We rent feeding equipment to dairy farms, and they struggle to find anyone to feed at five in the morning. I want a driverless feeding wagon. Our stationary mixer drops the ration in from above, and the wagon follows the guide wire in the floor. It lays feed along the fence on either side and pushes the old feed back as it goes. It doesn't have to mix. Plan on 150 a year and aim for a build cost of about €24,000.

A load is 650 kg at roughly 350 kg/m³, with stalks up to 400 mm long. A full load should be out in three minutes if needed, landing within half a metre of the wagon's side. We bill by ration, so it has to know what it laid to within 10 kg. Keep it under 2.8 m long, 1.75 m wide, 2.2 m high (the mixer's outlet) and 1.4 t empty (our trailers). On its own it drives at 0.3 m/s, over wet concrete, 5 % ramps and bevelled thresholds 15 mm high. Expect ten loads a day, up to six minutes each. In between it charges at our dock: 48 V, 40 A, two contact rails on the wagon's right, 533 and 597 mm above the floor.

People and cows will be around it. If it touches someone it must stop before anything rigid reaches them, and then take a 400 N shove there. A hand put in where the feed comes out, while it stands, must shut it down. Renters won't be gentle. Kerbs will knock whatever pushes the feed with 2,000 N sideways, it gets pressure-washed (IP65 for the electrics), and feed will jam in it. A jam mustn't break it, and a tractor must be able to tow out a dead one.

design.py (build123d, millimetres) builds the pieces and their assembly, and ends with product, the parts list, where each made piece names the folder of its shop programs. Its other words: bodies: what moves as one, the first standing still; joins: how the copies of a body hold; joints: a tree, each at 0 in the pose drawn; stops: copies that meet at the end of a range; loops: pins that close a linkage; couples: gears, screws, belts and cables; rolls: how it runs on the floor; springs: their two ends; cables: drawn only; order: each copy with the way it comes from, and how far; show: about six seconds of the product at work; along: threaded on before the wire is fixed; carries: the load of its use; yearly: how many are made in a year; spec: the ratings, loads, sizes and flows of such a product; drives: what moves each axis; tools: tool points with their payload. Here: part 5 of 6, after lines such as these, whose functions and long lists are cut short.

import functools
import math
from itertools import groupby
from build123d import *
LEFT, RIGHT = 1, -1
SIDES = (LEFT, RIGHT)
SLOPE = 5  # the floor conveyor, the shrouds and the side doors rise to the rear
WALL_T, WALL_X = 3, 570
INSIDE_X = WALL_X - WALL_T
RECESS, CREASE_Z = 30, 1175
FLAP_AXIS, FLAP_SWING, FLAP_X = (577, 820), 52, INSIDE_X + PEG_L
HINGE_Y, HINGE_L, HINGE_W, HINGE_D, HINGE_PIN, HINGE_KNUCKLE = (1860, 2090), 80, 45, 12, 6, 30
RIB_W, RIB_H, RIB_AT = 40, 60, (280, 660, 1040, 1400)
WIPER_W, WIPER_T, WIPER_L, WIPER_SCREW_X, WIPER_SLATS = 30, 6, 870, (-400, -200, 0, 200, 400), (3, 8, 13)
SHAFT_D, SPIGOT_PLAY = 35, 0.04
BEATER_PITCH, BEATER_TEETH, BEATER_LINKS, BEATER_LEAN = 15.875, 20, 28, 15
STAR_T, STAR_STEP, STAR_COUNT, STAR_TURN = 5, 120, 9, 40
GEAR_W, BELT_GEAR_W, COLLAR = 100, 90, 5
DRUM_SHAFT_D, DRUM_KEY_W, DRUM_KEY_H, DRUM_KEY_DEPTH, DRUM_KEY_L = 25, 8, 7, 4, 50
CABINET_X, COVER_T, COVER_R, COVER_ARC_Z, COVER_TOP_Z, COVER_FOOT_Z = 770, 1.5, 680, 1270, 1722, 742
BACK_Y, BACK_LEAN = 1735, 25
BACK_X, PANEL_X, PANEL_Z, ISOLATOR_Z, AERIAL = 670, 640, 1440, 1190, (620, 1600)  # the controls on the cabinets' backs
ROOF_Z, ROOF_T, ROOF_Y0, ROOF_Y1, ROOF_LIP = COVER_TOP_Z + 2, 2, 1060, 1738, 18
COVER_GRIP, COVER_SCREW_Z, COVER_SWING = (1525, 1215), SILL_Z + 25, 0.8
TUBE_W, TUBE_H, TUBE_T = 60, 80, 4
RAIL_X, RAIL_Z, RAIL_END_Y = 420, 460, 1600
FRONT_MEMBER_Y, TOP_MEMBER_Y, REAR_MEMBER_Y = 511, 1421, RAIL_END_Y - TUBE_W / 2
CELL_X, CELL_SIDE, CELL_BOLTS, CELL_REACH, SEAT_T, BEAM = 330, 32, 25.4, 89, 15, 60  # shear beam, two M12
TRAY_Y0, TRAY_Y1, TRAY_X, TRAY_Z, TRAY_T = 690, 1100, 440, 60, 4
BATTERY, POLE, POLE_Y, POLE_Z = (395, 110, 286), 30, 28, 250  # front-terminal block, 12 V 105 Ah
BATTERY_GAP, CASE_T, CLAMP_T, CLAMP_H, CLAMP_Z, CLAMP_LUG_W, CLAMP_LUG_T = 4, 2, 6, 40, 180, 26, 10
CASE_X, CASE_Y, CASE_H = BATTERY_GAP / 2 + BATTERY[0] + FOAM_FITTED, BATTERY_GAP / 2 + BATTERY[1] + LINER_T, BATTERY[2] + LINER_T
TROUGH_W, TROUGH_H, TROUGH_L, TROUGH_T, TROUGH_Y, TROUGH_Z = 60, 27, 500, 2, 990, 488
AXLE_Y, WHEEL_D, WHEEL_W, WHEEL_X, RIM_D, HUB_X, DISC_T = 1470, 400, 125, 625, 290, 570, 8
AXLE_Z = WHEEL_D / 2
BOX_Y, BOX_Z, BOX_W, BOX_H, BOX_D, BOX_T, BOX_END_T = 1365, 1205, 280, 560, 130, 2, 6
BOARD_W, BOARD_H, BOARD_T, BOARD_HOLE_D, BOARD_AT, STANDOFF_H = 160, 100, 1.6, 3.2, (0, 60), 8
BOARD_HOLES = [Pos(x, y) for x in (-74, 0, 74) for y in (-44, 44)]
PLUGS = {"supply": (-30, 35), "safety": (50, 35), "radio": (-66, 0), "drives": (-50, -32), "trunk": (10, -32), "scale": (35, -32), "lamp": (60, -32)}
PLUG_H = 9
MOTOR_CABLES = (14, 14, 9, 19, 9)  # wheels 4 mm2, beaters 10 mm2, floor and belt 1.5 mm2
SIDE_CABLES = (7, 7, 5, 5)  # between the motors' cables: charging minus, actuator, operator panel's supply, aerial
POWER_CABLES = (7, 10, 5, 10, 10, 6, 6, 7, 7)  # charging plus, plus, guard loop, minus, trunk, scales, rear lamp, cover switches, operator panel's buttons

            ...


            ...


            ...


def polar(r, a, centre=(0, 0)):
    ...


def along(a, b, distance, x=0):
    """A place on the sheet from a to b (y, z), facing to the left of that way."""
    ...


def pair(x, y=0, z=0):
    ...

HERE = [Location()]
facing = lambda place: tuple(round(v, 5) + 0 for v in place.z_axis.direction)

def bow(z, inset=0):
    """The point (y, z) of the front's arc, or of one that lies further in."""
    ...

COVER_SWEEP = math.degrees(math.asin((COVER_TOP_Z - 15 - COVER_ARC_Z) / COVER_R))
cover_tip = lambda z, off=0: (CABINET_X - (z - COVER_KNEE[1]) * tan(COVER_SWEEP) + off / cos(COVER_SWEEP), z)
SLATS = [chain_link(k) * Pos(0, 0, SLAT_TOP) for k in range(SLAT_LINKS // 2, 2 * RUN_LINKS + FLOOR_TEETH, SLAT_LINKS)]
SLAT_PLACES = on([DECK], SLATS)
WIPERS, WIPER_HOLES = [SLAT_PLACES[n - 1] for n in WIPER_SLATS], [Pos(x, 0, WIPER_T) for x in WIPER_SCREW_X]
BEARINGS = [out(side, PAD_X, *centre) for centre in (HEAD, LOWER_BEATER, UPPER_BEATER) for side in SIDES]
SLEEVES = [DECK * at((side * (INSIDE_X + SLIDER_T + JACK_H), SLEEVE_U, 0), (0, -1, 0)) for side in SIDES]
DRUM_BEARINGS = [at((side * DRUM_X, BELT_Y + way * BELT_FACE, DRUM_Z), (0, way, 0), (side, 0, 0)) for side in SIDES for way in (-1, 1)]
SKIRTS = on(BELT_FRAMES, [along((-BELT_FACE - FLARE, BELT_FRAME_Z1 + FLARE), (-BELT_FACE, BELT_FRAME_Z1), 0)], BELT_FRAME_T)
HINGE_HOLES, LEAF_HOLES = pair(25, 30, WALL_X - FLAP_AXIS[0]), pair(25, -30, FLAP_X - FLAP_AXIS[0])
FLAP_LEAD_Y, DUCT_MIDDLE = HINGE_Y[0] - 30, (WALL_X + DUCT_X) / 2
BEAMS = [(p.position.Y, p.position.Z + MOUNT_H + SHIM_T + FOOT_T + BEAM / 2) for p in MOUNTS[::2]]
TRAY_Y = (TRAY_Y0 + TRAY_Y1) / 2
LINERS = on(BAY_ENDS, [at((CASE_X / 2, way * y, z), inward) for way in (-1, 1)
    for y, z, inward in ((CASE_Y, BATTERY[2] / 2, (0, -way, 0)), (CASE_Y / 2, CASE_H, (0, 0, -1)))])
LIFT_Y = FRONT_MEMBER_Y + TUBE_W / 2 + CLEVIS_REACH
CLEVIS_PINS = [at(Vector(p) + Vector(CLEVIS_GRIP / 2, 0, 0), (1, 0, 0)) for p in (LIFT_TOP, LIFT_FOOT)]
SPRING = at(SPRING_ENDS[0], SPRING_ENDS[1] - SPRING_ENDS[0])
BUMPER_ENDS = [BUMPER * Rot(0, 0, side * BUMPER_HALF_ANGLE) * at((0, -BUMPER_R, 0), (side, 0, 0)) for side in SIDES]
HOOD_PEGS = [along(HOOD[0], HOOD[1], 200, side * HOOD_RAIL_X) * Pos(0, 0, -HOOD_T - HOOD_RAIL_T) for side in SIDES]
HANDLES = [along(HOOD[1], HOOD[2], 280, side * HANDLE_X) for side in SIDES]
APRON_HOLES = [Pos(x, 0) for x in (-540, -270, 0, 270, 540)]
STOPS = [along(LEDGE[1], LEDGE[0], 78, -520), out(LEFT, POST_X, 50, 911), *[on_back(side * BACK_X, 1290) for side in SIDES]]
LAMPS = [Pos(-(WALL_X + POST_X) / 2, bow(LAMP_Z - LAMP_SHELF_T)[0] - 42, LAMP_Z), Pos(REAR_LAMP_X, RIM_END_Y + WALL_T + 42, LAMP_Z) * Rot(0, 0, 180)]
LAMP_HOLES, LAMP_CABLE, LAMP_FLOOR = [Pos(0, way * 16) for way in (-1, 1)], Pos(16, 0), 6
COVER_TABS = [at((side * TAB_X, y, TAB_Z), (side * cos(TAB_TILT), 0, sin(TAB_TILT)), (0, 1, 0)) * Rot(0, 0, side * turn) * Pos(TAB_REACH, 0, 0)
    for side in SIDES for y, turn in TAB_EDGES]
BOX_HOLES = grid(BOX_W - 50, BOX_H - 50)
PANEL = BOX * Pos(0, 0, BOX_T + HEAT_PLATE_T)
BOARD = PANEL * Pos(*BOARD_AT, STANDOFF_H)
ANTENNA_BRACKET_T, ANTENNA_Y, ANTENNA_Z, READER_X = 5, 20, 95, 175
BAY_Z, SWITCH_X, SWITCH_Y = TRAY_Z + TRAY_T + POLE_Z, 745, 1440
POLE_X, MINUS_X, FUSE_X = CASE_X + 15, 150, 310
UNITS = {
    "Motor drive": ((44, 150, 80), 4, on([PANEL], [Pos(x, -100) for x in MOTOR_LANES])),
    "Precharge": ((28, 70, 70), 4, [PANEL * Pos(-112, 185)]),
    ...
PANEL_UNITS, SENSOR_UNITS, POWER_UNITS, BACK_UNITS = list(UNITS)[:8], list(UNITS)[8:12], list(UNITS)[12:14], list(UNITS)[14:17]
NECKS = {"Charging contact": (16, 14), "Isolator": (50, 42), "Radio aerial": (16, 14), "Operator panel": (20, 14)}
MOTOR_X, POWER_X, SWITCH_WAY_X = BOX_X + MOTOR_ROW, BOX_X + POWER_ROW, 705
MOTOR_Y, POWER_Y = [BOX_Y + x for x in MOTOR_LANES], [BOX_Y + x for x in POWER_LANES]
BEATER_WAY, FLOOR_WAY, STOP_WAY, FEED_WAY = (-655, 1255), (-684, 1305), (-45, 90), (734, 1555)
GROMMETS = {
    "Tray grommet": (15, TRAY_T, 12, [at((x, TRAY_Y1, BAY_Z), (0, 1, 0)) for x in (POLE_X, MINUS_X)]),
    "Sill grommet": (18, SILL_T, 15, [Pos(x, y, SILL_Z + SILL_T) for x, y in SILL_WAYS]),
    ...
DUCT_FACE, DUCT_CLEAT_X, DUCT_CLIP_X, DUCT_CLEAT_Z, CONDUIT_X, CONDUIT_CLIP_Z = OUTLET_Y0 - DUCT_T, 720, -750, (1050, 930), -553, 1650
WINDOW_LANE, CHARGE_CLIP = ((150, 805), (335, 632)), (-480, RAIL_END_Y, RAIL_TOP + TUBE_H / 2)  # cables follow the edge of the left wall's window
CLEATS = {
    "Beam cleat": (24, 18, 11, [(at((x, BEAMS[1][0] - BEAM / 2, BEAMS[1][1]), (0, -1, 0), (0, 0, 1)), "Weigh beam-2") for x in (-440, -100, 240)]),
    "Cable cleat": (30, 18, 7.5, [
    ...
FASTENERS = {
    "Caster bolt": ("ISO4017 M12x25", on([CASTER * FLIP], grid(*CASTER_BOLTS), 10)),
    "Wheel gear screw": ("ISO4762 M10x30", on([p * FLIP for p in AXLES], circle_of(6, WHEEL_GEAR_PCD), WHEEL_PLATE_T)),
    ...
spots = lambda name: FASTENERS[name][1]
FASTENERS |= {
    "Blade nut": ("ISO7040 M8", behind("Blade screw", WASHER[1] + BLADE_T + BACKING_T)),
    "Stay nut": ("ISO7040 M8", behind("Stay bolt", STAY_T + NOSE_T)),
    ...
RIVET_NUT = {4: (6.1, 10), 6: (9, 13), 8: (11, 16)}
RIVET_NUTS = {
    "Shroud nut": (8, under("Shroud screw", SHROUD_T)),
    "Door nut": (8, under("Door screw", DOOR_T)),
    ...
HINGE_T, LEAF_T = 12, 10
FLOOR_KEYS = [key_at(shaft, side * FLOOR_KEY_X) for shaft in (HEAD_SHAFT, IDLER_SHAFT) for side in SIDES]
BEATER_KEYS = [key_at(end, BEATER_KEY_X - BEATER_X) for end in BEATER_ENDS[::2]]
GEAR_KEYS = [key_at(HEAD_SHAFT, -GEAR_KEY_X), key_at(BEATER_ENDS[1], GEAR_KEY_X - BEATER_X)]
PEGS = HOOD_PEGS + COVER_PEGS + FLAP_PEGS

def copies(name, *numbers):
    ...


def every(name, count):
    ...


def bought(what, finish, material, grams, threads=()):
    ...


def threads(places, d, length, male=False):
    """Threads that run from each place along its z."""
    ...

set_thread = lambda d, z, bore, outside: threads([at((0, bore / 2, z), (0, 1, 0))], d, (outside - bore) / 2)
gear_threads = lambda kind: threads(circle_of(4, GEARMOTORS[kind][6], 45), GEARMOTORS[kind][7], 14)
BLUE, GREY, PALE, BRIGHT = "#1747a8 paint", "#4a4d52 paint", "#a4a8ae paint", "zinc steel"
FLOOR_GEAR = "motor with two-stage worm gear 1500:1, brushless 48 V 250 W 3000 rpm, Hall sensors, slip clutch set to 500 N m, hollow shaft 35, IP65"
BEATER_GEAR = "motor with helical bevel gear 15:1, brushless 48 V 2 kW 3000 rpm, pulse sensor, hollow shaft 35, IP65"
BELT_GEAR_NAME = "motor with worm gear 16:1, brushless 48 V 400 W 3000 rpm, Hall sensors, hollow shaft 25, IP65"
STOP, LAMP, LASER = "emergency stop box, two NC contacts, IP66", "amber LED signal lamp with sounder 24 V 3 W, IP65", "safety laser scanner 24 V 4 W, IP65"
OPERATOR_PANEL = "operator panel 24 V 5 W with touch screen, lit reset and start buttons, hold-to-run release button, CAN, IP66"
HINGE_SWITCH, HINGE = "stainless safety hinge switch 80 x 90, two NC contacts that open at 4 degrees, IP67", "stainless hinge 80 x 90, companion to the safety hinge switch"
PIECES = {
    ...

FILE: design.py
    **{f"{name} gearmotor": bought(what, "#5d6f82 paint", "aluminium", grams, gear_threads(name.lower()))
        for name, what, grams in (("Floor", FLOOR_GEAR, 19000), ("Beater", BEATER_GEAR, 24000), ("Belt", BELT_GEAR_NAME, 7500))},
    "Floor gear output": bought(FLOOR_GEAR, "steel", "steel", 900, set_thread(6, GEAR_W + COLLAR, SHAFT_D, 50)),
    "Beater gear output": bought(BEATER_GEAR, "steel", "steel", 900, set_thread(6, GEAR_W + COLLAR, SHAFT_D, 50)),
    "Belt gear output": bought(BELT_GEAR_NAME, "steel", "steel", 400, set_thread(6, BELT_GEAR_W + COLLAR, DRUM_SHAFT_D, 36)),
    "Scanner body": bought(LASER, "#8fb4d6 plastic", "aluminium", 200, threads(pair(35), 3, 7)),
    "Scanner window": bought(LASER, "black plastic", "PC", 50),
    "Stop box": bought(STOP, "#f2c414 plastic", "PC", 150),
    "Stop button": bought(STOP, "#d3241c plastic", "PC", 40),
    "Lamp base": bought(LAMP, "black plastic", "PC", 90),
    "Lamp lens": bought(LAMP, "#ffa514 plastic", "PC", 30),
    "Cable entry": bought("split cable entry with 18 slit grommets, each sized to grip its one cable, IP66", "grey plastic", "PA6", 110),
    "Standoff": bought("hexagon spacer M3 x 8, male and female", "brass", "brass", 2,
        threads(HERE, 3, -5, male=True) + threads([Pos(0, 0, STANDOFF_H)], 3, -6)),
    "Motor drive": bought("brushless servo drive 48 V 60 A, 100 A peak, CAN, safe stop and safe torque off, brake output", "black paint", "aluminium", 700),
    "Precharge": bought("precharge module 48 V: relay with coil 24 V, resistor 22 ohm 50 W, 5 A fuse", "aluminium", "aluminium", 180),
    "Contactor": bought("DC contactor 48 V 150 A with mirror contact, coil 24 V", "black plastic", "PA6", 500),
    "Charge diode": bought("ideal diode module 60 V 60 A", "aluminium", "aluminium", 160),
    "Converter": bought("DC/DC converter 48 V to 24 V 240 W, fused, cuts out under 42 V and in again over 48 V", "aluminium", "aluminium", 800),
    "Safety relay": bought("configurable two-channel safety relay 24 V, speed monitor for two encoders, reset and feedback inputs, four safe outputs of 6 A", "yellow plastic", "PC", 280),
    "Radio": bought("WLAN to CAN gateway 24 V 2 W, with aerial socket", "grey plastic", "PC", 120),
    "Radio aerial": bought("WLAN panel aerial with coax lead, IP67", "black plastic", "ASA", 90),
    "Operator panel": bought(OPERATOR_PANEL, "dark grey plastic", "PC", 650),
    "Reset button": bought(OPERATOR_PANEL, "#1d5fc4 plastic", "PC", 15),
    "Start button": bought(OPERATOR_PANEL, "#1f9a48 plastic", "PC", 15),
    "Release button": bought(OPERATOR_PANEL, "white plastic", "PC", 15),
    "Fuse block": bought("fuse and terminal block 48 V 150 A, seven fused ways (five drives, converter, 50 A for charging), terminals for 24 V and CAN", "black plastic", "PA6", 600),
    "Front junction": bought("sensor distribution module 24 V, 8 M12 sockets, IP67", "black plastic", "PBT", 350),
    "Scale junction": bought("load cell summing box, IP67", "stainless steel", "stainless steel", 400),
    "Guide antenna": bought("inductive guide wire antenna 24 V, CAN, IP65", "grey plastic", "PC", 700),
    "Tag reader": bought("RFID floor tag reader 24 V, CAN, IP65", "grey plastic", "PC", 250),
    "Cover switch": bought("RFID-coded safety switch 24 V, range 15, IP67", "yellow plastic", "PBT", 130),
    **{name: bought(what, "stainless steel", "stainless steel", 320, threads(HINGE_HOLES, 6, HINGE_T))
        for name, what in (("Hinge switch", HINGE_SWITCH), ("Hinge body", HINGE))},
    **{name: bought(what, "stainless steel", "stainless steel", 240, threads(LEAF_HOLES, 6, -LEAF_T))
        for name, what in (("Switch leaf", HINGE_SWITCH), ("Hinge leaf", HINGE))},
    "Switch tag": bought("coded RFID tag for a safety switch, to be bonded on metal", "yellow plastic", "PBT", 8),
    "Chain tensioner": bought("sprung slide-block chain tensioner 10B", "black plastic", "HDPE", 350),
    "Main fuse": bought("fuse holder with 150 A fuse, IP66", "black plastic", "PA6", 180),
    "Isolator": bought("lockable battery isolator switch 48 V 200 A, for panels, IP66", "#c0281e plastic", "PA6", 300),
    "Charging contact": bought("sprung charging contact 60 V 50 A on an insulator, ramped, 10 of travel", "copper", "copper", 300),
    **{name: {"bought": standard, "finish": BRIGHT} for name, (standard, _) in FASTENERS.items()},
}

PLOUGH = [*every("Plough backing", 2), *every("Plough rim", 2), "Nose bar-1", *every("Plough arm", 2), "Plough tube-1", *every("Plough strut", 2),
    *every("Plough skid", 3), *every("Float lug", 2), *every("Plough blade", 2), *every("Blade screw", 24), *every("Blade washer", 24), *every("Blade nut", 24), "Clevis pin-2",
    "Clevis clip-2"]
wheel = lambda n: [f"Wheel hub-{n}", f"Wheel rim-{n}", f"Tyre-{n}", *copies("Wheel nut", *range(5 * n - 4, 5 * n + 1))]
beater = lambda n: [f"Beater tube-{n}", *copies("Beater star", *range(STAR_COUNT * (n - 1) + 1, STAR_COUNT * n + 1)), *copies("Beater disc", 2 * n - 1, 2 * n),
    *copies("Stub screw", *range(8 * n - 7, 8 * n + 1)), *copies("Bearing insert", 2 * n + 1, 2 * n + 2), *copies("Set screw", 2 * n + 1, 2 * n + 2),
    f"Beater sprocket-{n}", f"Beater key-{n}", f"Hub screw-{n + 4}"]
drum = lambda n: [f"Drum tube-{n}", f"Drum lagging-{n}", *copies("Drum disc", 2 * n - 1, 2 * n), *copies("Drum insert", 2 * n - 1, 2 * n),
    *copies("Set screw", 2 * n + 9, 2 * n + 10)]
leaf_screws = lambda n: copies("Leaf screw", 2 * n - 1, 2 * n, 2 * n + 3, 2 * n + 4)
HANDS = ((1, "Left"), (2, "Right"))
# Chains, slats and belt run round their sprockets and drums, but are listed with the frame
# The hopper floats on its four load cells, and is listed with the frame too
BODIES = {
    "frame": ["Rail-1"],
    "left wheel": wheel(1),
    "right wheel": wheel(2),
    "caster fork": ["Caster fork-1"],
    "caster wheels": ["Caster wheels-1"],
    "head shaft": ["Head shaft-1", *every("Floor sprocket", 2), *every("Floor key", 2), *every("Hub screw", 2), *every("Bearing insert", 2),
        *copies("Set screw", 1, 2, 9), "Gear key-1", "Floor gear output-1"],
    "idler shaft": ["Idler shaft-1", *copies("Floor sprocket", 3, 4), *copies("Floor key", 3, 4), *copies("Hub screw", 3, 4), *every("Idler insert", 2),
        *copies("Set screw", 7, 8)],
    "lower beater": [*beater(1), "Chain stub-1", "Drive stub-1", "Gear key-2", "Beater gear output-1", "Set screw-10"],
    "upper beater": [*beater(2), *copies("Chain stub", 2, 3)],
    "drive drum": [*drum(1), "Drive drum shaft-1", "Drum key-1", "Belt gear output-1", "Set screw-15"],
    "idler drum": [*drum(2), "Idler drum shaft-1"],
    "plough": PLOUGH,
    "actuator case": ["Actuator case-1"],
    "actuator rod": ["Actuator rod-1"],
    "bumper": [*every("Bumper lever", 2), "Bumper tube-1", *every("Tube plug", 2), "Spring bar-1", "Sensor flag-1"],
    **{f"{hand.lower()} flap": [f"{hand} outlet flap-1", f"Switch leaf-{n}", f"Hinge leaf-{n}", *leaf_screws(n)] for n, hand in HANDS},
}

twice = lambda *names: [name for name in names for _ in range(2)]
NUT_HOSTS = {
    "Shroud nut": ["Nose-1"] * 4 + twice(*every("Shroud bracket", 2), *every("Fender bracket", 2)),
    "Door nut": twice(*every("Door bracket", 4)),
    "Power nut": twice("Battery tray-1"),
    "Hatch nut": twice("Belly pan-1"),
    "Hood nut": every("Hood rail", 2) * 4,
    "Ledge nut": every("Ledge rib", 2) * 2,
    "Guard nut": ["End board-1"] * 4 + ["End board-2"] * 4,
    "Apron nut": ["Front wall-1"] * len(APRON_HOLES),
    "Cover nut": twice("Left sill-1", "Right sill-1"),
    "Visor nut": twice("Front wall-1"),
    "Stop nut": twice("Ledge-1", "Left post cheek-1", "Left cabinet back-1", "Right cabinet back-1"),
    "Back nut": ["Left cabinet back-1"] * 2 * len(BACK_UNITS),
}

# Welds: MAG on the chassis, plough, bumper and rotors; TIG on the control box and on the stainless hopper and belt frame
weld = lambda a, *others: [[a, b, "weld"] for b in others]
JOINS = [
    *weld("Nose-1", *every("Caster gusset", 2)), *weld("Caster seat-1", *every("Caster gusset", 2)),
    *weld("Front member-1", *every("Caster gusset", 2), *every("Cell seat", 2), *every("Clevis lug", 2)), *weld("Top member-1", *copies("Cell seat", 3, 4)),
    *weld("Battery tray-1", *every("Bay frame", 2), *every("Battery case", 2), "Battery stop-1", *every("Battery divider", 2), *every("Door bracket", 4)),
    *[[f"Battery liner-{n}", f"Battery case-{1 if p.position.Y < TRAY_Y else 2}", "glue"] for n, p in enumerate(LINERS, 1)],
    *weld("Battery case-1", "Battery case-2", "Battery stop-1", *copies("Clamp lug", 2, 4)), *weld("Battery case-2", "Battery stop-1", *copies("Clamp lug", 1, 3)),
    *weld("Charge arm-1", "Rail-2", "Rear member-1", "Charge bracket-1"), *weld("Plough tube-1", *every("Float lug", 2)), *weld("Nose bar-1", "Plough skid-3"),
    *weld("Belly pan-1", *every("Pan bearer", 2)), *weld("Rear rim-1", "Deflector-1", "End board-2"), *weld("Top beam-1", "End board-1"),
    *weld("Front wall-1", "Top beam-1", *every("Ledge rib", 2)), *weld("Floor-1", *every("Floor rib", len(RIB_AT))),
    *weld("Side wall-1", *every("Box rail", 2)), *weld("Right bearing pad-1", *every("Torque post", 2)), *weld("Right post front-1", "Lamp shelf-1"),
    *weld("Rim cap-1", "Lamp shelf-2"),
    *weld("Front belt frame-1", "Slider bed-1", *every("Belt hanger", 2), "Jack lug-3", "Belt post-1"),
    *weld("Rear belt frame-1", "Slider bed-1", *copies("Belt hanger", 3, 4), "Jack lug-4"),
    *weld("Drive drum shaft-1", *every("Drum disc", 2)), *weld("Idler drum shaft-1", *copies("Drum disc", 3, 4)),
    *weld("Control box-1", "Box top-1", "Box bottom-1"), *weld("Box flange-1", "Control box-1", "Box top-1", "Box bottom-1"),
    ["Box gasket-1", "Box flange-1", "glue"],
    *[[f"Torque bush-{n}", arm, "press"] for n, arm in enumerate((*every("Torque arm", 2), "Belt arm-1"), 1)],
    *[[f"{name}-{n}", host, "glue"] for name, (*_, held) in CLEATS.items() for n, (_, host) in enumerate(held, 1)],
    *[[f"{name}-{n}", host, "crimp"] for name, hosts in NUT_HOSTS.items() for n, host in enumerate(hosts, 1)],  # upset with a rivet nut tool
]
for n, hand in HANDS:
    JOINS += [
        *weld(f"Rail-{n}", "Nose-1", "Front member-1", "Rear member-1", "Top member-1", f"Wheel plate-{n}", "Battery tray-1", f"Shroud bracket-{n}",
            f"Bay frame-{n}", f"Cable trough-{n}", f"Plough guide-{n}"), *weld("Top member-1", f"Fender bracket-{n}"),
        *weld(f"Plough backing-{n}", "Nose bar-1", f"Plough rim-{n}", f"Plough arm-{n}", f"Plough strut-{n}"),
        *weld(f"Plough arm-{n}", "Plough tube-1", f"Plough strut-{n}", f"Plough skid-{n}"),
        *weld(f"Stay-{n}", f"Stay foot-{n}", "Crossbar-1"), *weld("Crossbar-1", f"Bumper cheek-{n}"),
        *weld(f"Bumper lever-{n}", "Bumper tube-1", "Spring bar-1", "Sensor flag-1"),
        *weld(f"Side wall-{n}", "Front wall-1", "Top beam-1", "Floor-1", "Rear rim-1", *every("Floor rib", len(RIB_AT)), *every("Weigh beam", 2),
            f"Side rim-{n}", f"{hand} bearing pad-1", f"Take-up plate-{n}", *copies("Beam gusset", n, n + 2),
              f"{hand} post front-1", f"Post back-{n}", f"{hand} cabinet front-1", f"{hand} cabinet back-1", f"{hand} cabinet roof-1", f"{hand} sill-1",
              f"Duct front-{n}", f"Outlet duct-{n}", f"Hood rail-{n}", "Deflector-1", *copies("Peg", 2 * n + 5, 2 * n + 6)),
        *weld(f"Hood rail-{n}", f"Peg-{n}"), *weld(f"{hand} sill-1", f"Duct front-{n}", *copies("Peg", 2 * n + 1, 2 * n + 2)),
        *weld(f"Weigh beam-{n}", *copies("Beam gusset", 2 * n - 1, 2 * n), *copies("Pan bracket", 2 * n - 1, 2 * n)),
        *weld(f"{hand} post front-1", f"{hand} post cheek-1", f"Take-up sleeve-{n}"), *weld(f"{hand} post cheek-1", f"Post back-{n}"),
        *weld(f"Side board-{n}", f"Side wall-{n}", *every("End board", 2)),
        *weld(f"Side rim-{n}", f"Rim cap-{n}"), *weld(f"{hand} cabinet front-1", f"Cover tab-{2 * n - 1}"), *weld(f"{hand} cabinet back-1", f"Cover tab-{2 * n}"),
        *weld(f"Duct front-{n}", f"Outlet duct-{n}"), *weld(f"Curtain rail-{n}", f"Duct front-{n}", f"Outlet duct-{n}"),
        *weld(f"Weigh beam-{n}", *copies("Weigh foot", 2 * n - 1, 2 * n)), *weld(f"Slider-{n}", f"Jack lug-{n}"),
        *weld(f"Belt scraper-{n}", "Front belt frame-1", "Rear belt frame-1"),
        *weld(f"Beater tube-{n}", *beater(n)[1:STAR_COUNT + 3]), *weld(f"Drum tube-{n}", *copies("Drum disc", 2 * n - 1, 2 * n)),
        [f"Tube plug-{n}", "Bumper tube-1", "press"], [f"Lip seal-{n}", f"{hand} shroud-1", "glue"],
        [f"Battery pad-{n}", f"Battery clamp-{n}", "glue"], [f"Drum lagging-{n}", f"Drum tube-{n}", "glue"], [f"Switch tag-{n}", f"{hand} cover-1", "glue"],
        [f"Cover grip-{n}", f"{hand} cover-1", "snap"], [f"Door grip-{n}", f"{hand} door-1", "snap"],
    ]

UP, DOWN, AHEAD, BEHIND, TO_LEFT, TO_RIGHT = (0, 0, 1), (0, 0, -1), (0, -1, 0), (0, 1, 0), (1, 0, 0), (-1, 0, 0)
OUTWARD = {1: TO_LEFT, 2: TO_RIGHT}
INWARD = {1: TO_RIGHT, 2: TO_LEFT}


def put(names, way=None, travel=100):
    step = {"put": names.split(", ") if isinstance(names, str) else list(names)}
    return [{**step, "from": list(way), "travel": travel} if way else step]


def put_pair(name, ways=OUTWARD, travel=100, first=1):
    return [step for n in (1, 2) for step in put(f"{name}-{first + n - 1}", ways[n], travel)]


def put_on(name, places, travel=60, first=1, singly=False):
    """Each copy comes along its own axis; those that come the same way share a step."""
    way = lambda item: (facing(item[1]), item[0] * singly)
    return [step for key, some in groupby(sorted(enumerate(places, first), key=way), way) for step in put(copies(name, *[n for n, _ in some]), key[0], travel)]


def reach_in(name, places, travel, then, first=1):
    """Each copy is led round what is there, by the moves that then gives for its position, and goes in along its own axis."""
    return [{"put": [f"{name}-{n}"], "path": [[v * travel for v in facing(p)], *then(p.position)]} for n, p in enumerate(places, first)]


def drive_in(name, first=1, last=None, singly=False, then=None):
    size, places = FASTENERS[name][0].split("x"), spots(name)[first - 1:last]
    travel = int(size[1]) + 3 if len(size) > 1 else 25 if name in ("Wheel nut", "Mount nut") else 15
    return reach_in(name, places, travel, then, first) if then else put_on(name, places, travel, first, singly)


def set_nuts(name, first=1, last=None, singly=False):
    thread, places = RIVET_NUTS[name]
    return put_on(name, places[first - 1:last], RIVET_NUT[thread][1] + 3, first, singly)


def bond(name, first, last, then=lambda p: [[0, 0, -400]]):
    return reach_in(name, [place for place, _ in CLEATS[name][3][first - 1:last]], 35, then, first)


def screw_down(name):
    """Screws with their lock nuts."""
    return drive_in(name) + drive_in(name.split()[0] + " nut")


def curtain_steps(n):
    weights = [*put(f"Curtain-{n}"), *put(copies("Curtain bar", n, n + 2), OUTWARD[n]), *put(copies("Weight bar", n, n + 2), INWARD[n])]
    fixings = [2 * bar - k for bar in (n, n + 2) for k in (0, 1)]
    weights += put(copies("Weight screw", *fixings), OUTWARD[n]) + put(copies("Weight nut", *fixings), INWARD[n])
    return group(f"curtain {n}", weights, OUTWARD[n]) + put(f"Weight bar-{n + 4}", OUTWARD[n])


def flap_steps(n, hand):
    hinges = put(f"Hinge switch-{n}, Switch leaf-{n}", INWARD[n]) + put(f"Hinge body-{n}, Hinge leaf-{n}", INWARD[n])
    return group(f"{hand.lower()} flap", put(f"{hand} outlet flap-1") + hinges + put(leaf_screws(n), OUTWARD[n], 15), OUTWARD[n], 250)


def slat_steps(n):
    """The first slat is led in under the front wall, one under the deflector, and those of the return run past the weigh beams."""
    outward = lambda travel: [v * travel for v in facing(SLAT_PLACES[n - 1])]
    path = [outward(8), [0, 15, 1], [0, 0, 100]] if n == 1 else [outward(20), [0, -20, -2], [0, 0, -300]] if 8 < n < len(SLATS) else [outward(35)]
    if n == COVERED_SLAT:
        path += from_mouth(SLAT_PLACES[n - 1].position)
    if n not in WIPER_SLATS:
        return [{"put": [f"Slat-{n}"], "path": path}]
    k, count = WIPER_SLATS.index(n) + 1, len(WIPER_HOLES)
    fixings = [step for name in ("Wiper screw", "Wiper nut") for step in drive_in(name, count * (k - 1) + 1, count * k)]
    return group(f"slat {n}", put(f"Slat-{n}") + put(f"Pan wiper-{k}", outward(1)) + fixings, path=path)


def cover_steps(n, hand, side):
    """To come off, its foot swings out over the pegs, and its head is drawn down from under the roof's lip."""
    x, z = cover_tip(COVER_TOP_Z)
    steps = group(f"{hand.lower()} cover", put(f"{hand} cover-1") + put(f"Cover grip-{n}", OUTWARD[n], 30) + put(f"Switch tag-{n}", INWARD[n], 300),
        path=[[side * ROOF_LIP * sin(COVER_SWEEP), 0, -ROOF_LIP * cos(COVER_SWEEP)], [side * 250, 0, 0]])
    steps[-1]["turn"] = {"at": [side * x, BACK_Y, z], "axis": [0, -side, 0], "angle": COVER_SWING}
    return steps


def group(name, steps, way=None, travel=100, path=None):
    return [{"group": name, "steps": steps}, {"put": [f"@{name}"], "path": path} if path else put([f"@{name}"], way, travel)[0]]


def unit_on(names, place, travel=80):
    return put(names, facing(place), travel)


def key_steps(name, places, first):
    return [step for n, p in enumerate(places, first) for step in put(f"{name}-{n}", tuple(p.x_axis.direction), 12)]


sideways = lambda p: [[math.copysign(250, p.X), 0, 0]]
from_mouth = lambda p: [[0, 800 - p.Y, 100], [0, 0, 1000]]
from_behind = lambda p: [[-math.copysign(100, p.X), 0, 0], [0, 500, 0]]
COVERED_SLAT = 6
from_below = lambda p: [[0, 40, 0], [0, 0, -500]] if p.Y < TRAY_Y0 else [[0, 0, -290], [0, 700, 0]]

# Order of assembly
CHASSIS_STEPS = [
    *put("Front member-1"), *put(every("Cell seat", 2), UP), *put(every("Clevis lug", 2), BEHIND), *put("Rear member-1", BEHIND), *put_pair("Rail"),
    *put("Top member-1", UP), *put(copies("Cell seat", 3, 4), UP), *put(every("Caster gusset", 2), AHEAD), *put("Caster seat-1", DOWN),
    *put("Nose-1", AHEAD, 400),
    *put_pair("Wheel plate"), *put_pair("Plough guide"),
    *group("battery bay", [*put("Battery tray-1"), *put("Battery stop-1", UP, 400), *put(every("Battery divider", 2), UP, 400),
        *put("Battery case-1", UP, 400), *put("Battery case-2", UP, 400), *put(every("Clamp lug", 4), UP, 300), *put_pair("Bay frame")], DOWN),
    *put(every("Door bracket", 2), AHEAD), *put(copies("Door bracket", 3, 4), BEHIND), *put(every("Shroud bracket", 2), UP),
    *put(every("Fender bracket", 2), BEHIND), *put("Charge arm-1", UP), *put("Charge bracket-1", TO_RIGHT), *put(every("Cable trough", 2), UP),
    *set_nuts("Shroud nut"), *set_nuts("Door nut"), *set_nuts("Power nut"),
]
HOPPER_STEPS = [
    *put("Floor-1"), *put(every("Floor rib", len(RIB_AT)), DOWN), *put_pair("Side wall"), *put(every("Weigh beam", 2), DOWN),
    *put(every("Weigh foot", 4), DOWN), *put(every("Pan bracket", 4), DOWN), *put(every("Beam gusset", 4), AHEAD, 40),
    *put("Front wall-1", AHEAD, 400), *put(every("Take-up plate", 2), DOWN, 250), *put("Top beam-1", (0, -1, 0.3), 200), *put(every("Ledge rib", 2), AHEAD),
    *put("Rear rim-1", UP, 120), *put("Deflector-1", UP, 120), *put(every("Hood rail", 2), BEHIND, 600),
    *put("Left post front-1", TO_LEFT), *put("Right post front-1", TO_RIGHT), *put_on("Take-up sleeve", SLEEVES), *put_pair("Post back"),
    *put("Left post cheek-1", TO_LEFT), *put("Right post cheek-1", TO_RIGHT),
    *put_pair("Side rim"), *put(every("Side board", 2), UP), *put(every("End board", 2), UP), *put(every("Rim cap", 2), BEHIND), *put("Lamp shelf-1", AHEAD), *put("Lamp shelf-2", BEHIND), *put("Left bearing pad-1", TO_LEFT),
    *put("Right bearing pad-1", TO_RIGHT), *put(every("Box rail", 2), TO_LEFT),
    *put(every("Torque post", 2), TO_RIGHT), *put_pair("Duct front"), *put_pair("Outlet duct"), *put_pair("Curtain rail"),
    *[step for n, hand in HANDS for name in ("sill", "cabinet front", "cabinet back", "cabinet roof")
        for step in put(f"{hand} {name}-1", OUTWARD[n], 220)],
    *put_on("Peg", PEGS, 20), *[step for n, tab in enumerate(COVER_TABS, 1) for step in put(f"Cover tab-{n}", tuple(tab.x_axis.direction), 20)],
    *[step for name in ("Hood", "Ledge", "Guard", "Apron", "Cover", "Visor", "Back") for step in set_nuts(f"{name} nut")], *set_nuts("Stop nut", 3),
    *[step for name in ("Sill grommet", "Beater grommet", "Roof grommet", "Cabinet grommet", "Duct grommet", "Take-up grommet")
        for step in put_on(name, GROMMETS[name][3], 12, singly=True)],
    *bond("Cable cleat", 9, 10, lambda p: [[0, 40, 0], [0, 0, -400]]), *bond("Cable cleat", 11, 12, sideways),
    *bond("Cable clip", 1, 2, sideways), *bond("Cable clip", 9, 10, sideways),
]
# A chain or belt that goes in "opened" is closed by its connecting link or its lacing, which isn't drawn
FEED_STEPS = [
    *group("hopper", HOPPER_STEPS),
    # floor conveyor
    {"put": every("Wear strip", 2), "path": [[0, 0, 20], [0, *polar(2000, SLOPE)]]}, *drive_in("Strip screw", then=from_mouth), *drive_in("Strip nut"),
    *put(every("Floor sprocket", 2), BEHIND, 200),
    *group("head shaft", put("Head shaft-1") + key_steps("Floor key", FLOOR_KEYS[:2], 1), TO_RIGHT, 1400), *drive_in("Hub screw", 1, 2),
    *group("idler shaft", put("Idler shaft-1") + key_steps("Floor key", FLOOR_KEYS[2:], 3) + put_pair("Floor sprocket", travel=140, first=3)
           + put_pair("Idler nut plate") + put("Idler housing-1, Idler insert-1", TO_LEFT, 60) + put("Idler housing-2, Idler insert-2", TO_RIGHT, 60)
               + drive_in("Set screw", 7, 8), DOWN, 200),
    *[step for n in (1, 2) for step in group(f"slider {n}", put(f"Slider-{n}") + put(f"Jack lug-{n}", OUTWARD[n]),
        path=[[4 * OUTWARD[n][0], 0, 0], [0, 150, 13]])],
    *drive_in("Hub screw", 3, 4, singly=True), *drive_in("Take-up screw"), *drive_in("Idler bolt"),
    *[step for n in (1, 2) for step in unit_on(f"Bearing housing-{n}, Bearing insert-{n}", BEARINGS[n - 1], 200)], *drive_in("Bearing bolt", 1, 8),
    *drive_in("Set screw", 1, 2),
    {"put": ["Floor chain-1"], "in_place": "opened"}, {"put": ["Floor chain-2"], "in_place": "opened"},
    # each slat is screwed on where the chain has been inched to the open top run
    *[step for n in range(1, len(SLATS) + 1) for step in slat_steps(n)], *drive_in("Slat screw", 1, 2 * COVERED_SLAT - 2, singly=True),
    *drive_in("Slat screw", 2 * COVERED_SLAT - 1, 2 * COVERED_SLAT, then=from_mouth), *drive_in("Slat screw", 2 * COVERED_SLAT + 1, singly=True), *bond("Beam cleat", 1, 3),
    *group("belly pan", [*put("Belly pan-1"), *put(every("Pan bearer", 2), DOWN), *set_nuts("Hatch nut"), *put(every("Return strip", 2), UP),
        *screw_down("Return screw")],
        path=[[0, 0, 0.3], [0, *polar(1700, 180 + SLOPE)]]), *drive_in("Pan bolt"),
    *put("Apron-1", UP, 20), *put("Apron bar-1", UP, 20), *drive_in("Apron screw"),
    # beaters
    *[step for n in (2, 1) for step in group(f"beater {n}",
        put(f"Beater tube-{n}") + [s for star in beater(n)[STAR_COUNT:0:-1] for s in put(star, TO_RIGHT, 1100)] + put_pair("Beater disc", first=2 * n - 1),
        path=[[0, -600, 0], [0, 0, 1000]])],
    *put("Chain stub-1, Chain stub-2", TO_LEFT), *put("Drive stub-1, Chain stub-3", TO_RIGHT), *drive_in("Stub screw"),
    *[step for n in range(3, 7) for step in unit_on(f"Bearing housing-{n}, Bearing insert-{n}", BEARINGS[n - 1], 200)], *drive_in("Bearing bolt", 9),
    *drive_in("Set screw", 3, 6),
    *key_steps("Beater key", BEATER_KEYS, 1), *key_steps("Gear key", GEAR_KEYS, 1), *put(every("Beater sprocket", 2), TO_LEFT, 60), *drive_in("Hub screw", 5),
    {"put": ["Beater chain-1"], "in_place": "opened"},
    *put("Chain tensioner-1", (0, -cos(BEATER_LEAN), -sin(BEATER_LEAN)), 20), *drive_in("Tensioner screw"),
    *put_on("Cover switch", UNITS["Cover switch"][2], singly=True), *drive_in("Switch screw", singly=True),
    # gearmotors
    *[step for n, name in ((1, "Floor"), (2, "Beater"))
        for step in group(f"{name.lower()} drive",
        put(f"{name} gearmotor-1, {name} gear output-1") + put(f"Torque arm-{n}", TO_LEFT) + put(f"Torque bush-{n}", TO_LEFT, 20)
            + drive_in("Arm screw", 4 * n - 3, 4 * n), TO_RIGHT, 150)],
    *drive_in("Torque bolt", 1, 2), *drive_in("Set screw", 9, 10),
    # the cross belt goes in as a cassette
    *group("cross belt", [
        *put("Slider bed-1"), *put("Front belt frame-1", AHEAD), *put("Rear belt frame-1", BEHIND), *put_pair("Belt scraper", travel=300),
        *put("Belt hanger-1, Belt hanger-2, Jack lug-3, Belt post-1", AHEAD), *put("Belt hanger-3, Belt hanger-4, Jack lug-4", BEHIND),
        *[step for n, shaft in ((1, "Drive drum shaft-1"), (2, "Idler drum shaft-1")) for step in group(f"drum {n}", [
            *put(shaft), *put(f"Drum disc-{2 * n - 1}", AHEAD, 200), *put(f"Drum disc-{2 * n}", BEHIND), *put(f"Drum tube-{n}", BEHIND, 500),
            {"put": [f"Drum lagging-{n}"], "in_place": "wound"},
            *put(f"Nut plate-{2 * n - 1}", AHEAD, 200), *put(f"Nut plate-{2 * n}", BEHIND)], OUTWARD[n], 150)],
        *[step for n in range(1, 5) for step in unit_on(f"Drum housing-{n}, Drum insert-{n}", DRUM_BEARINGS[n - 1], 160)],
        {"put": ["Cross belt-1"], "in_place": "opened"},
        *drive_in("Drum bolt"), *drive_in("Jack screw"), *drive_in("Set screw", 11, 14),
        *put_on("Belt skirt", SKIRTS, 100), *put_on("Skirt bar", SKIRTS, 100), *screw_down("Skirt screw"), *put(every("Mud flap", 2), AHEAD, 20),
        *put(every("Flap bar", 2), AHEAD, 20), *screw_down("Flap screw"), *put("Drum key-1", TO_LEFT, 12),
        *group("belt drive", put("Belt gearmotor-1, Belt gear output-1") + put("Belt arm-1", BEHIND) + put("Torque bush-3", BEHIND, 20)
            + drive_in("Belt arm screw"), AHEAD, 120),
        *drive_in("Torque bolt", 3), *drive_in("Set screw", 15)], DOWN, 300),
    *drive_in("Hanger bolt"), *[step for n, hand in HANDS for step in flap_steps(n, hand)], *drive_in("Hinge screw", then=from_behind),
]
unit_copies = lambda names: [copy for name in names for copy in every(name, len(UNITS[name][2]))]
ORDER = [
    *CHASSIS_STEPS,
    # chassis electrics
    *[step for name in SENSOR_UNITS[:2] + POWER_UNITS for step in put_on(name, UNITS[name][2])], *drive_in("Unit screw", 1, 4),
    *drive_in("Power screw", singly=True), *put("Contact guard-1", TO_RIGHT), *put(every("Contact guard washer", 2), TO_RIGHT),
    *drive_in("Contact guard screw"),
    *[step for name in ("Tray grommet", "Nose grommet") for step in put_on(name, GROMMETS[name][3], 12)], *bond("Cable cleat", 1, 3),
    *bond("Cable cleat", 4, 7, lambda p: [[0, 0, 400]]), *bond("Cable clip", 11, 11),
    # running gear and plough
    *[step for n in (1, 2) for step in put(f"Wheel gearmotor-{n}, Wheel hub-{n}", OUTWARD[n], 420)],
    *drive_in("Wheel gear screw", then=lambda p: [[0, 0, 100 if p.Z > AXLE_Z - 1 else -100], [0, 400, 0]]),
    *group("plough", [
        *put("Plough tube-1"), *put(every("Float lug", 2), UP), *put_pair("Plough arm"), *put_pair("Plough strut"), *put_pair("Plough backing"),
        *put("Nose bar-1", AHEAD), *put(every("Plough rim", 2), UP), *put(every("Plough skid", 3), DOWN, 150),
        *put_pair("Plough blade", {1: (1, -0.7, 0), 2: (-1, -0.7, 0)}), *put_on("Blade washer", spots("Blade screw"), 10), *screw_down("Blade screw")],
        path=[[0, 0, -65], [0, -1300, 0]]),
    *put(every("Pivot shim", 2), DOWN), *put_pair("Pivot bush", travel=35), *drive_in("Pivot bolt"), *put_pair("Plough rest"), *drive_in("Rest bolt"),
    {"put": ["Actuator case-1", "Actuator rod-1"], "path": [[0, 49, 0], [0, 0, -500]]},
    *reach_in("Clevis pin", CLEVIS_PINS, 50, lambda p: [[0, 45, 0], [0, 0, -500]]), *put("Clevis clip-1", AHEAD, 20), *put("Clevis clip-2", AHEAD, 20),
    *put("Caster plate-1, Caster fork-1, Caster wheels-1", DOWN, 350), *drive_in("Caster bolt", then=lambda p: [[math.copysign(80, p.X), 0, 0], [0, 0, -350]]),
    *group("antenna", put("Antenna bracket-1") + put("Guide antenna-1, Tag reader-1, Cable cleat-8", AHEAD) + drive_in("Unit screw", 5), UP, 550),
    *drive_in("Antenna bolt"),
    # scales
    *[step for n in range(1, 5) for step in group(f"load cell {n}", put(f"Load cell-{n}") + put(f"Load mount-{n}", UP) + drive_in("Mount nut", n, n), UP)],
    *drive_in("Cell bolt"), *put(every("Cell shim", 4), UP),
    # the hopper is lowered onto its load cells
    *group("feed unit", FEED_STEPS, UP, 500), *reach_in("Mount washer", spots("Mount screw"), 23, from_below), *drive_in("Mount screw", then=from_below),
    *[step for n in (1, 2) for step in put(f"Wheel rim-{n}, Tyre-{n}", OUTWARD[n], 150)], *drive_in("Wheel nut"),
    *group("bumper", [
        *put("Crossbar-1"), *put(every("Bumper cheek", 2), UP), *put_pair("Stay"), *put(every("Stay foot", 2), BEHIND), *put("Bumper sensor-1", AHEAD),
        *drive_in("Sensor screw"),
        *group("bumper bow", [*put("Sensor flag-1"), *put_pair("Bumper lever"), *put("Spring bar-1", TO_LEFT), *put("Bumper tube-1", (0, -cos(50), -sin(50))),
            *put_on("Tube plug", BUMPER_ENDS, 20)], AHEAD, 200),
        *put(every("Bumper pin", 2), TO_LEFT), *put("Bumper spring-1", SPRING.y_axis.direction), *put("Bumper pin-3", TO_LEFT), *put(every("Bumper clip", 3), AHEAD, 20)],
        AHEAD, 200), *screw_down("Stay bolt"),
    *[step for n, hand in HANDS
        for step in group(f"{hand.lower()} side", put(f"{hand} shroud-1") + put(f"Lip seal-{n}", INWARD[n]), OUTWARD[n], 250)], *drive_in("Shroud screw"),
    # controls
    *put(every("Sealing washer", len(BOX_HOLES)), TO_LEFT, 250), *bond("Cable clip", 3, 4, sideways), *bond("Cable clip", 5, 7, lambda p: [[0, -200, 0]]),
    *bond("Cable clip", 8, 8, sideways),
    *group("control box", [
        *put("Control box-1"), *put("Box top-1", UP), *put("Box bottom-1", DOWN), *put("Box flange-1", TO_LEFT), *put("Box gasket-1", TO_LEFT),
        *put("Cable entry-1", DOWN), *drive_in("Entry screw"),
        *group("panel", [*put("Heat plate-1"), *put(unit_copies(PANEL_UNITS), TO_LEFT), *drive_in("Panel screw"),
            *put(every("Standoff", len(BOARD_HOLES)), TO_LEFT, 10), *put("Controller board-1", TO_LEFT), *drive_in("Board screw")], TO_LEFT, 150)],
            TO_LEFT, 250),
    *drive_in("Box screw"), *put("Lid spacer-1", TO_LEFT), *put("Box lid-1", TO_LEFT), *drive_in("Lid screw"),
    *put(every("Lamp base", 2), UP), *drive_in("Lamp screw", then=lambda p: [[0, 0, 60], *sideways(p)]), *put(every("Lamp lens", 2), UP),
    *[step for name in BACK_UNITS[:2] for step in put_on(name, UNITS[name][2])],
    *unit_on("Operator panel-1, Reset button-1, Start button-1, Release button-1", UNITS["Operator panel"][2][0]), *drive_in("Back screw"),
    # the batteries slide straight in through the side doors
    *reach_in("Battery liner", LINERS, 10, lambda p: [[math.copysign(800, p.X), 0, 0]]),
    *put(copies("Battery", 1, 2), TO_LEFT, 800), *put(copies("Battery", 3, 4), TO_RIGHT, 800),
    *[step for n in (1, 2) for step in group(f"battery clamp {n}", put(f"Battery clamp-{n}") + put(f"Battery pad-{n}", INWARD[n]), OUTWARD[n], 400)],
    *drive_in("Battery bolt"),
    # covers and outer fittings
    *cover_steps(1, "Left", LEFT), *cover_steps(2, "Right", RIGHT), *curtain_steps(1), *curtain_steps(2), *drive_in("Curtain screw"),
    *[step for n, hand in HANDS
        for step in group(f"{hand.lower()} door", put(f"{hand} door-1") + put(f"Door grip-{n}", OUTWARD[n], 30), OUTWARD[n])],
    *drive_in("Cover screw"), *drive_in("Tab screw"), *drive_in("Door screw"),
    *group("ledge", put("Ledge-1") + set_nuts("Stop nut", 1, 2) + put_on("Ledge grommet", GROMMETS["Ledge grommet"][3], 12), AHEAD, 200),
    *drive_in("Ledge screw"), {"put": ["Pan hatch-1"], "path": [[0, 0, -1], [0, *polar(250, 180 + SLOPE)]]}, *drive_in("Hatch screw"),
    *group("hood", put("Hood-1") + put_on("Hood handle", HANDLES) + drive_in("Handle screw"), path=[[v * 12 for v in facing(HOOD_PEGS[0])], [0, 300, 260]]),
    *drive_in("Hood screw"),
    *group("scanner", put("Visor-1") + put("Scanner body-1, Scanner window-1", UP) + drive_in("Scanner screw"), AHEAD, 150), *drive_in("Visor screw"),
    *[step for n, place in enumerate(STOPS, 1) for step in unit_on(f"Stop box-{n}, Stop button-{n}", place, 40)], *drive_in("Stop screw"),
    *put(every("Guard bracket", 4), UP), *drive_in("Guard foot screw"), *put(every("Fill guard", 2), UP), *drive_in("Guard screw"),
]


def cable(d, points, finish="black rubber", first="frame"):
    """A cable through the points, its corners rounded to a radius of 3.2 diameters."""
    p = [Vector(q) for q in points]
    ways = [(b - a).normalized() for a, b in zip(p, p[1:])]
    through = [(p[0], ways[0])]
    for corner, a, b in zip(p[1:], ways, ways[1:]):
        back = max(3.2 * d * tan(a.get_angle(b) / 2), d)
        through += [(corner - a * back, a), (corner + b * back, b)]
    through.append((p[-1], ways[-1]))
    rounded = lambda v, digits: [round(c, digits) for c in v]
    return {"d": d, "finish": finish, "through": [["frame" if k else first, rounded(q, 1), rounded(way, 4)] for k, (q, way) in enumerate(through)]}


DRIVE_FOOT, DRIVE_TOP, DEVICE_FOOT, DEVICE_TOP = BOX_Z - 175, BOX_Z - 25, BOX_Z + 150, BOX_Z + 220
BLOCK_X, BLOCK_Z = PANEL.position.X + UNITS["Fuse block"][0][2], UNITS["Fuse block"][2][0].position.Z
POWER_LEVEL, CROSS_Y, RISER_X, TROUGH_LEVEL = 636, BEAMS[1][0] - BEAM / 2 - 18, RAIL_X - TUBE_W / 2 - 18, TROUGH_Z + TROUGH_T + 5.5

FUSE_Y, CLEAT_Y, CASE_LANE = TRAY_Y1 + UNITS["Main fuse"][0][2], DUCT_FACE - 18, CASE_Y + CASE_T + 18
INNER_POLE, OUTER_POLE = ((BATTERY[1] + BATTERY_GAP) / 2 + way * (POLE_Y + POLE / 2) for way in (-1, 1))
spot = lambda place, off=0, x=0, y=0: tuple((place * Pos(x, y, off)).position)
neck = lambda name, reach, x=0, y=0, n=0: [spot(UNITS[name][2][n], -off, x, y) for off in (NECKS[name][1], NECKS[name][1] + reach)]
plug = lambda name, x: [(x, *spot(BOARD, 0, *PLUGS[name])[1:]), spot(BOARD, BOARD_T + PLUG_H, *PLUGS[name])]
lane = lambda k, shift=0: POWER_Y[k] + shift  # below the sill two thin cables share a lane
to_drive = lambda k, z: [(MOTOR_X, MOTOR_Y[k], z), (MOTOR_X, MOTOR_Y[k], DRIVE_FOOT)]
to_device = lambda y, z=POWER_LEVEL: [(POWER_X, y, z), (POWER_X, y, DEVICE_FOOT)]
to_board = lambda y, name, z=POWER_LEVEL: [(POWER_X, y, z), (POWER_X, y, DRIVE_FOOT), *plug(name, POWER_X)]
to_block = lambda y, z=POWER_LEVEL: [(POWER_X, y, z), (POWER_X, y, BLOCK_Z - 10), (BLOCK_X, y, BLOCK_Z - 10)]
beside_motors = lambda k, z: [(MOTOR_X, lane(k), z), (MOTOR_X, lane(k), 940), (BLOCK_X, lane(k, -12), BLOCK_Z - 12)]
through_sill = lambda y: riser(POWER_X, y, POWER_LEVEL, 770)
between_rows = lambda k, z: [(660, 1500, z), (660, lane(k, 20), z)]
from_block = lambda y: [(BLOCK_X, y, BLOCK_Z + 12), (POWER_X, y, BLOCK_Z + 12)]
riser = lambda x, y, z, top=POWER_LEVEL: [(x, y, z), (x, y, top)]
down_duct = lambda x, top, foot: [(x, CLEAT_Y, top), (x, CLEAT_Y, foot)]
in_bay = lambda *points: [(x, TRAY_Y + y, BAY_Z) for x, y in points]
along_ledge = lambda x, off: [(x, 48, 825), (x, 28.5, 776 + 2 * off), (517 - 2 * off, 28.5, 776 + 2 * off)]
through_plate = lambda x, off: [(532 - 2 * off, STOP_WAY_AT[0] + off, STOP_WAY_AT[1]), (x, STOP_WAY_AT[0] + off, STOP_WAY_AT[1])]
down_window = lambda off, y: [*[spot(along(*WINDOW_LANE, d, INSIDE_X + 9), off) for d in (75, 255 - 2 * off)], (530 + 1.5 * off, 445 + off, 637), (525 + off, 482 + 2 * off, 585),
    (380, 390 + 2 * off, 555), (190, y, 515), (190, y, 455), (145, y, 455)]
flap_lead = lambda side: [(side * x, FLAP_LEAD_Y, z) for x, z in ((WALL_X + 9, FLAP_AXIS[1] + HINGE_W), (WALL_X + 9, 1065), (DUCT_MIDDLE, 1065), (DUCT_MIDDLE, 1135))]
over_gusset = lambda x, y, z: [(x, y, z), (x, y, 565), (128, y, 565), (128, y, 475)]
charge_lead = lambda n, way: [*neck("Charging contact", 50, n=n), *[(x, RAIL_END_Y + 9, CHARGE_CLIP[2] - k * way) for x, k in ((-560, 1), (way - 290, 1.4))], (1.5 * way - 240, REAR_MEMBER_Y + way, 518),
    (260 + way, REAR_MEMBER_Y + way, 518), (260 + way, 1495, 518), (260 + way, 1495, 400), (260 + way, lane(0, way), 400), *riser(RISER_X, lane(0, way), 400),
    *through_sill(lane(0, way))]
DIODE, RADIO = (UNITS[name][2][0] * Pos(0, 0, UNITS[name][0][2]) for name in ("Charge diode", "Radio"))
FRONT_LAMP, REAR_LAMP = (spot(lamp * LAMP_CABLE) for lamp in LAMPS)
STOP_WAY_AT, CABINET_WAY = spot(GROMMETS["Take-up grommet"][3][0])[1:], GROMMETS["Cabinet grommet"][3][0]
RED, ORANGE, SIGNAL = "#b02018 plastic", "#e0701c plastic", "grey plastic"

# Supply rails
#   48 V, 110 A with every drive at its rating, 185 A for seconds, in 25 mm2: four 12 V blocks in series -> 150 A fuse -> isolator on the left cabinet's back -> fuse block
#     -> main contactor -> back to the block, and through a fuse each to the five drives
#   Precharge: across the main pole, 22 ohm fill the drives' 10 mF at 2.3 A; the board lets the pole close after 1.5 s, once the drives report 46 V
#   Charging, 40 A in 10 mm2: plus contact -> ideal diode -> 50 A fuse in the block; minus contact -> block. The diode keeps the contacts dead off the dock, and needs no 24 V, so a flat bank charges
#   24 V, 10 A: the converter, fused ahead of the contactor -> controller board, safety relay, radio, operator panel, lamps and sensors;  5 V and 3.3 V are made on the board
#     It cuts out under 42 V, so a stranded wagon doesn't drain its bank
# Drives, each with one hybrid cable for phases, feedback and brake; CAN from the board and safe torque off from the relay run from drive to drive
#   1 left and 2 right wheel motor 750 W, 19 A, 46 A for seconds, with brake and encoder;  3 floor motor 250 W, 7 A;  4 beater motor 2 kW, 48 A, 62 A at its peak;  5 belt motor 400 W, 10 A
#   They lose 150 W for the 2 to 6 minutes that a load takes, which warms the control box by 6 K
# Plough actuator: 24 V, 4 A from a safe output of the relay, and CAN, both at the fuse block's terminals.  Load cells: summing box -> the board's weighing amplifier
# Scanner's warning field, guide antenna, tag reader and both front stops: front junction -> trunk cable -> board; the front lamp's cores run in the right stop's cable; rear lamp -> board
# Operator panel: 24 V and CAN from the fuse block's terminals, for start and for driving by hand; its reset and release buttons are wired to the safety relay.  Radio: coax to the aerial outside
# Stop loop, two channels: four stops and two cover switches -> safety relay; after a stop or switching on, it waits for the reset button
#   It drops the drives' safe torque off, the actuator's supply and the contactor, whose mirror contact must report it open before a reset
# Outlet flaps, two channels each: left hinge switch -> operator panel -> relay; right one -> cover switches -> relay. A flap may stand open only while the wagon travels and feeds to that side,
#   and at any other time it opens the stop loop. So no feed drive starts by itself after a flap was lifted or stayed open
#   The board stops floor and beaters 3 s before a halt, and when someone enters the scanner's warning field, so that the belt clears the outlet while the wagon still travels
# Guard loop, two channels: bumper sensor and the scanner's inner field -> front junction -> safety relay. It takes the torque off the wheels, whose brakes fall in, and off the actuator;
#   floor and beaters are braked within 0.3 s. The contactor stays in. Once the loop is clear, and both flaps have stayed shut, the lamps warn for 3 s and the wagon drives on
#   While the release button is held, the relay bridges this loop for the wheels alone, backward at 0.1 m/s, so that the wagon is backed off whatever it has run into
# Speed: the relay watches both wheel encoders, and opens the stop loop over 0.3 m/s; 0.5 m/s is allowed only while a person drives it by hand, hold-to-run
#   The bumper gives 74 at its tips and before the lifted plough's nose, and 80 before its cheeks
CABLES = [
    # battery links; plus to the fuse, on to the isolator, and from there to the fuse block; minus; both charging leads
    *[cable(10, in_bay((side * POLE_X, -INNER_POLE), (side * POLE_X, INNER_POLE))) for side in SIDES],
    cable(10, in_bay((POLE_X, -OUTER_POLE), (POLE_X, -CASE_LANE), (-POLE_X, -CASE_LANE), (-POLE_X, -OUTER_POLE))),
    cable(10, [*in_bay((POLE_X, OUTER_POLE)), (POLE_X, FUSE_Y + 40, BAY_Z), (FUSE_X + 30, FUSE_Y + 40, BAY_Z), (FUSE_X + 30, FUSE_Y, BAY_Z)], RED),
    cable(10, [(FUSE_X - 30, FUSE_Y, BAY_Z), (FUSE_X - 30, lane(1), BAY_Z), *riser(RISER_X, lane(1), BAY_Z, 615), (600, lane(1), 615), (FEED_WAY[0], 1425, 615),
        *riser(*FEED_WAY, 615, 795), *down_duct(736, 795, 1154), *neck("Isolator", 43, 11)[::-1]], RED),
    cable(POWER_CABLES[1], [*neck("Isolator", 43, -11), *down_duct(725, 1154, 795), (712, 1335, 795), *to_block(lane(1), 795)], RED),
    cable(POWER_CABLES[3], [*in_bay((-POLE_X, OUTER_POLE), (-POLE_X, CASE_LANE), (MINUS_X, CASE_LANE)), (MINUS_X, 1200, BAY_Z), (250, lane(3), BAY_Z),
        *riser(RISER_X, lane(3), BAY_Z), *to_block(lane(3))]),
    cable(SIDE_CABLES[0], [*charge_lead(0, 3.7), *beside_motors(1, 870)]),
    cable(POWER_CABLES[0], [*charge_lead(1, -3.7), *riser(POWER_X, lane(0), 870, spot(DIODE, y=-20)[2]), spot(DIODE, 0, 8, -20)], RED),
    # left wheel, right wheel, floor, beater and belt motor; plough actuator
    cable(MOTOR_CABLES[0], [(168, AXLE_Y, 265), (168, AXLE_Y, 330), (168, 1373, 330), (168, 1373, 655), (400, MOTOR_Y[0], 655), *to_drive(0, 655)], ORANGE),
    cable(MOTOR_CABLES[1], [(-168, AXLE_Y, 265), (-168, AXLE_Y, 330), (142, 1373, 330), (142, 1373, 675), (400, MOTOR_Y[1], 675), *to_drive(1, 675)], ORANGE),
    cable(MOTOR_CABLES[2], [(FLOOR_WAY[0], 1348, 920), (*FLOOR_WAY, 920), (*FLOOR_WAY, 691), (-640, CROSS_Y, 691), (300, CROSS_Y, 691), (520, MOTOR_Y[2], 691),
        *to_drive(2, 691)], ORANGE),
    cable(MOTOR_CABLES[3], [(BEATER_WAY[0], 1320, 1040), (*BEATER_WAY, 1040), (*BEATER_WAY, 674), (-520, CROSS_Y, 674), (430, CROSS_Y, 674),
        (550, MOTOR_Y[3], 674), *to_drive(3, 674)], ORANGE),
    cable(MOTOR_CABLES[4], [(435, 1623, 598), (390, 1623, 598), (390, 1623, 685), (MOTOR_X, 1623, 685), *to_drive(4, 685)], ORANGE),
    cable(SIDE_CABLES[1], [(97, LIFT_Y, 355), (200, LIFT_Y, 355), (200, LIFT_Y, 460), (347, 660, 470), (347, 720, TROUGH_LEVEL), *riser(347, lane(2, 3), TROUGH_LEVEL),
        *through_sill(lane(2, 3)), *beside_motors(3, 870)], first="actuator case"),
    # trunk and guard loop from the front junction; scale junction and its four load cells
    cable(POWER_CABLES[4], [(145, 355, 440), (300, 355, 440), (375, 420, 506), (375, 600, 506), (358, 720, TROUGH_LEVEL), *riser(358, lane(4), TROUGH_LEVEL),
        *to_board(lane(4), "trunk")], SIGNAL),
    cable(POWER_CABLES[2], [(145, 355, 452), (297, 355, 452), (375, 420, 518), (375, 600, 518), (347, 740, TROUGH_LEVEL + 7), *riser(347, lane(2, -3.5), TROUGH_LEVEL + 7),
        *through_sill(lane(2, -3.5)), *riser(POWER_X, lane(2), 870, 960), (690, lane(2), 1000), (690, 1431, 1300), (690, 1431, DEVICE_FOOT)], "#f2c414 plastic"),
    cable(POWER_CABLES[5], [(60, 1400, 605), (110, 1400, 605), (240, lane(5), POWER_LEVEL), *to_board(lane(5), "scale")], SIGNAL),
    *[cable(5, [(s * CELL_X, 482, 531), (s * CELL_X, 455, 531), (s * 285, 455, 531), (s * 285, 620, 520), (s * 338, 720, TROUGH_LEVEL),
        (s * 338, 1150, TROUGH_LEVEL), (s * 338, 1200, 540), (s * 15, 1300, 598), (s * 15, 1393, 598)], SIGNAL) for s in SIDES],
    *[cable(5, [(s * CELL_X, 1392, 611), (s * CELL_X, 1345, 611), (s * 45, 1345, 598), (s * 45, 1393, 598)], SIGNAL) for s in SIDES],
    # scanner; right front stop to the left one, and on; both leave by the left wall's window, clear of the belly pan and its hatch
    cable(6, [(42, 55, 940), (95, 55, 940), (95, 43, 853), *along_ledge(95, 2.8), *through_plate(600, 2.8), *down_window(-3.5, 255)]),
    cable(5, [(-486, 52, 884), (-462, 52, 884), (-462, 43, 853), *along_ledge(-462, -3), *through_plate(645, -3), (645, 50, 835), (645, 50, 877)]),
    cable(6, [(645, 58, 877), (645, 58, 842), (645, 150, 812), *down_window(3.5, 305)]),
    # front lamp, bumper sensor, guide antenna, tag reader
    cable(14, [FRONT_LAMP, (*FRONT_LAMP[:2], 1728), (CONDUIT_X, 92, 1692), *[(CONDUIT_X, *bow(z, RECESS - 9)) for z in (1655, 1600, 1520, 1420, 1300, CREASE_Z - 3)],
        (CONDUIT_X, 104, 960), (-543, 84, 915)]),
    cable(5, [(0, -145, 445), (0, -145, 427), (-60, -100, 427), (-60, -40, 470), *over_gusset(-60, 235, 470)], SIGNAL),
    cable(5, [(-12, 2, 120), (-12, 2, 368), *over_gusset(-12, 330, 368)], SIGNAL),
    cable(5, [(READER_X, 2, 125), (READER_X, 2, 160), (12, 2, 220), (12, 2, 368), *over_gusset(12, 290, 368)], SIGNAL),
    # rear lamp; the aerial's coax; left rear stop and left flap to the operator panel, and with its buttons on to the relay; the panel's 24 V and CAN
    cable(POWER_CABLES[6], [REAR_LAMP, (*REAR_LAMP[:2], 1670), (591, 1523, 1640), (591, 1523, 830), (690, 1490, 830), *to_board(lane(6), "lamp", 830)]),
    cable(SIDE_CABLES[3], [*neck("Radio aerial", 30), *down_duct(716, 1400, 845), *between_rows(7, 845), *riser(MOTOR_X, lane(7), 845, 940), (698, lane(6, 9), 1010),
        (698, *spot(RADIO, 0, 10, -20)[1:]), spot(RADIO, 0, 10, -20)]),
    cable(6, [spot(STOPS[2], 24, 0, -34), spot(UNITS["Operator panel"][2][0], 24, BACK_X - PANEL_X, 75)]),
    cable(5, [*flap_lead(LEFT), (PANEL_X, 1835, 1385), *neck("Operator panel", 20, 0, 6)[::-1]], SIGNAL),
    cable(POWER_CABLES[8], [*neck("Operator panel", 45, 3.5), *down_duct(709, 1300, 880), *to_device(lane(8), 880)]),
    cable(SIDE_CABLES[2], [*neck("Operator panel", 45, -3.5), *down_duct(702, 1300, 860), *between_rows(5, 860), *beside_motors(5, 860)], SIGNAL),
    # right rear stop and right flap to the right cover switch, across to the left one, and on to the relay
    cable(6, [spot(STOPS[3], 24, 0, 34), spot(CABINET_WAY, 24), spot(CABINET_WAY, -50), (-720, 1860, 1125), (DUCT_CLIP_X - 3, DUCT_FACE - 9, 1125),
        (DUCT_CLIP_X - 3, DUCT_FACE - 9, 754), (DUCT_CLIP_X - 3, SWITCH_Y + 30, 754)]),
    cable(5, [*flap_lead(RIGHT), (DUCT_CLIP_X + 3, DUCT_FACE - 9, 1135), (DUCT_CLIP_X + 3, DUCT_FACE - 9, 754), (DUCT_CLIP_X + 3, SWITCH_Y + 30, 754)], SIGNAL),
    cable(6, [(13 - SWITCH_X, SWITCH_Y, 765), (-SWITCH_WAY_X, SWITCH_Y, 765), (-SWITCH_WAY_X, SWITCH_Y, 702), (-650, CROSS_Y, 702), (560, CROSS_Y, 702),
        (600, SWITCH_Y, 702), (SWITCH_WAY_X, SWITCH_Y, 702), (SWITCH_WAY_X, SWITCH_Y, 765), (SWITCH_X - 13, SWITCH_Y, 765)], SIGNAL),
    cable(POWER_CABLES[7], [(SWITCH_X, SWITCH_Y, 819), (SWITCH_X, SWITCH_Y, 858), *to_device(lane(7), 858)], SIGNAL),
    # inside the control box: to the contactor and back, the charge diode to its fuse, the converter's four cores, a two-core lead to each drive
    cable(10, [*from_block(lane(1)), (POWER_X, lane(1), DEVICE_FOOT)], RED),
    cable(10, [*from_block(lane(3)), (POWER_X, lane(3), 1150), (POWER_X, 1303, 1270), (POWER_X, 1303, DEVICE_FOOT)], RED),
    cable(7, [*from_block(1278), (POWER_X, 1278, spot(DIODE, y=20)[2]), spot(DIODE, 0, 8, 20)], RED),
    cable(7, [*from_block(1352), (POWER_X, 1352, DEVICE_FOOT)]),
    *[cable(d, [(BLOCK_X - 14, y, BLOCK_Z + 20), (BLOCK_X - 14, y, DRIVE_FOOT)]) for d, y in zip((12, 12, 8, 16, 8), MOTOR_Y)],
    # 24 V to the board; stop loop; the actuator's 24 V; contactor's coil and mirror contact; precharge's poles and coil; safe torque off and encoders;
    # CAN to the drives, on to the block, and to the radio
    cable(4, [(MOTOR_X, 1335, DEVICE_FOOT), *plug("supply", MOTOR_X)], RED),
    cable(4, [(MOTOR_X, 1445, DEVICE_FOOT), *plug("safety", MOTOR_X)], SIGNAL),
    cable(5, [*from_block(1452), (POWER_X, 1452, DEVICE_FOOT)], RED),
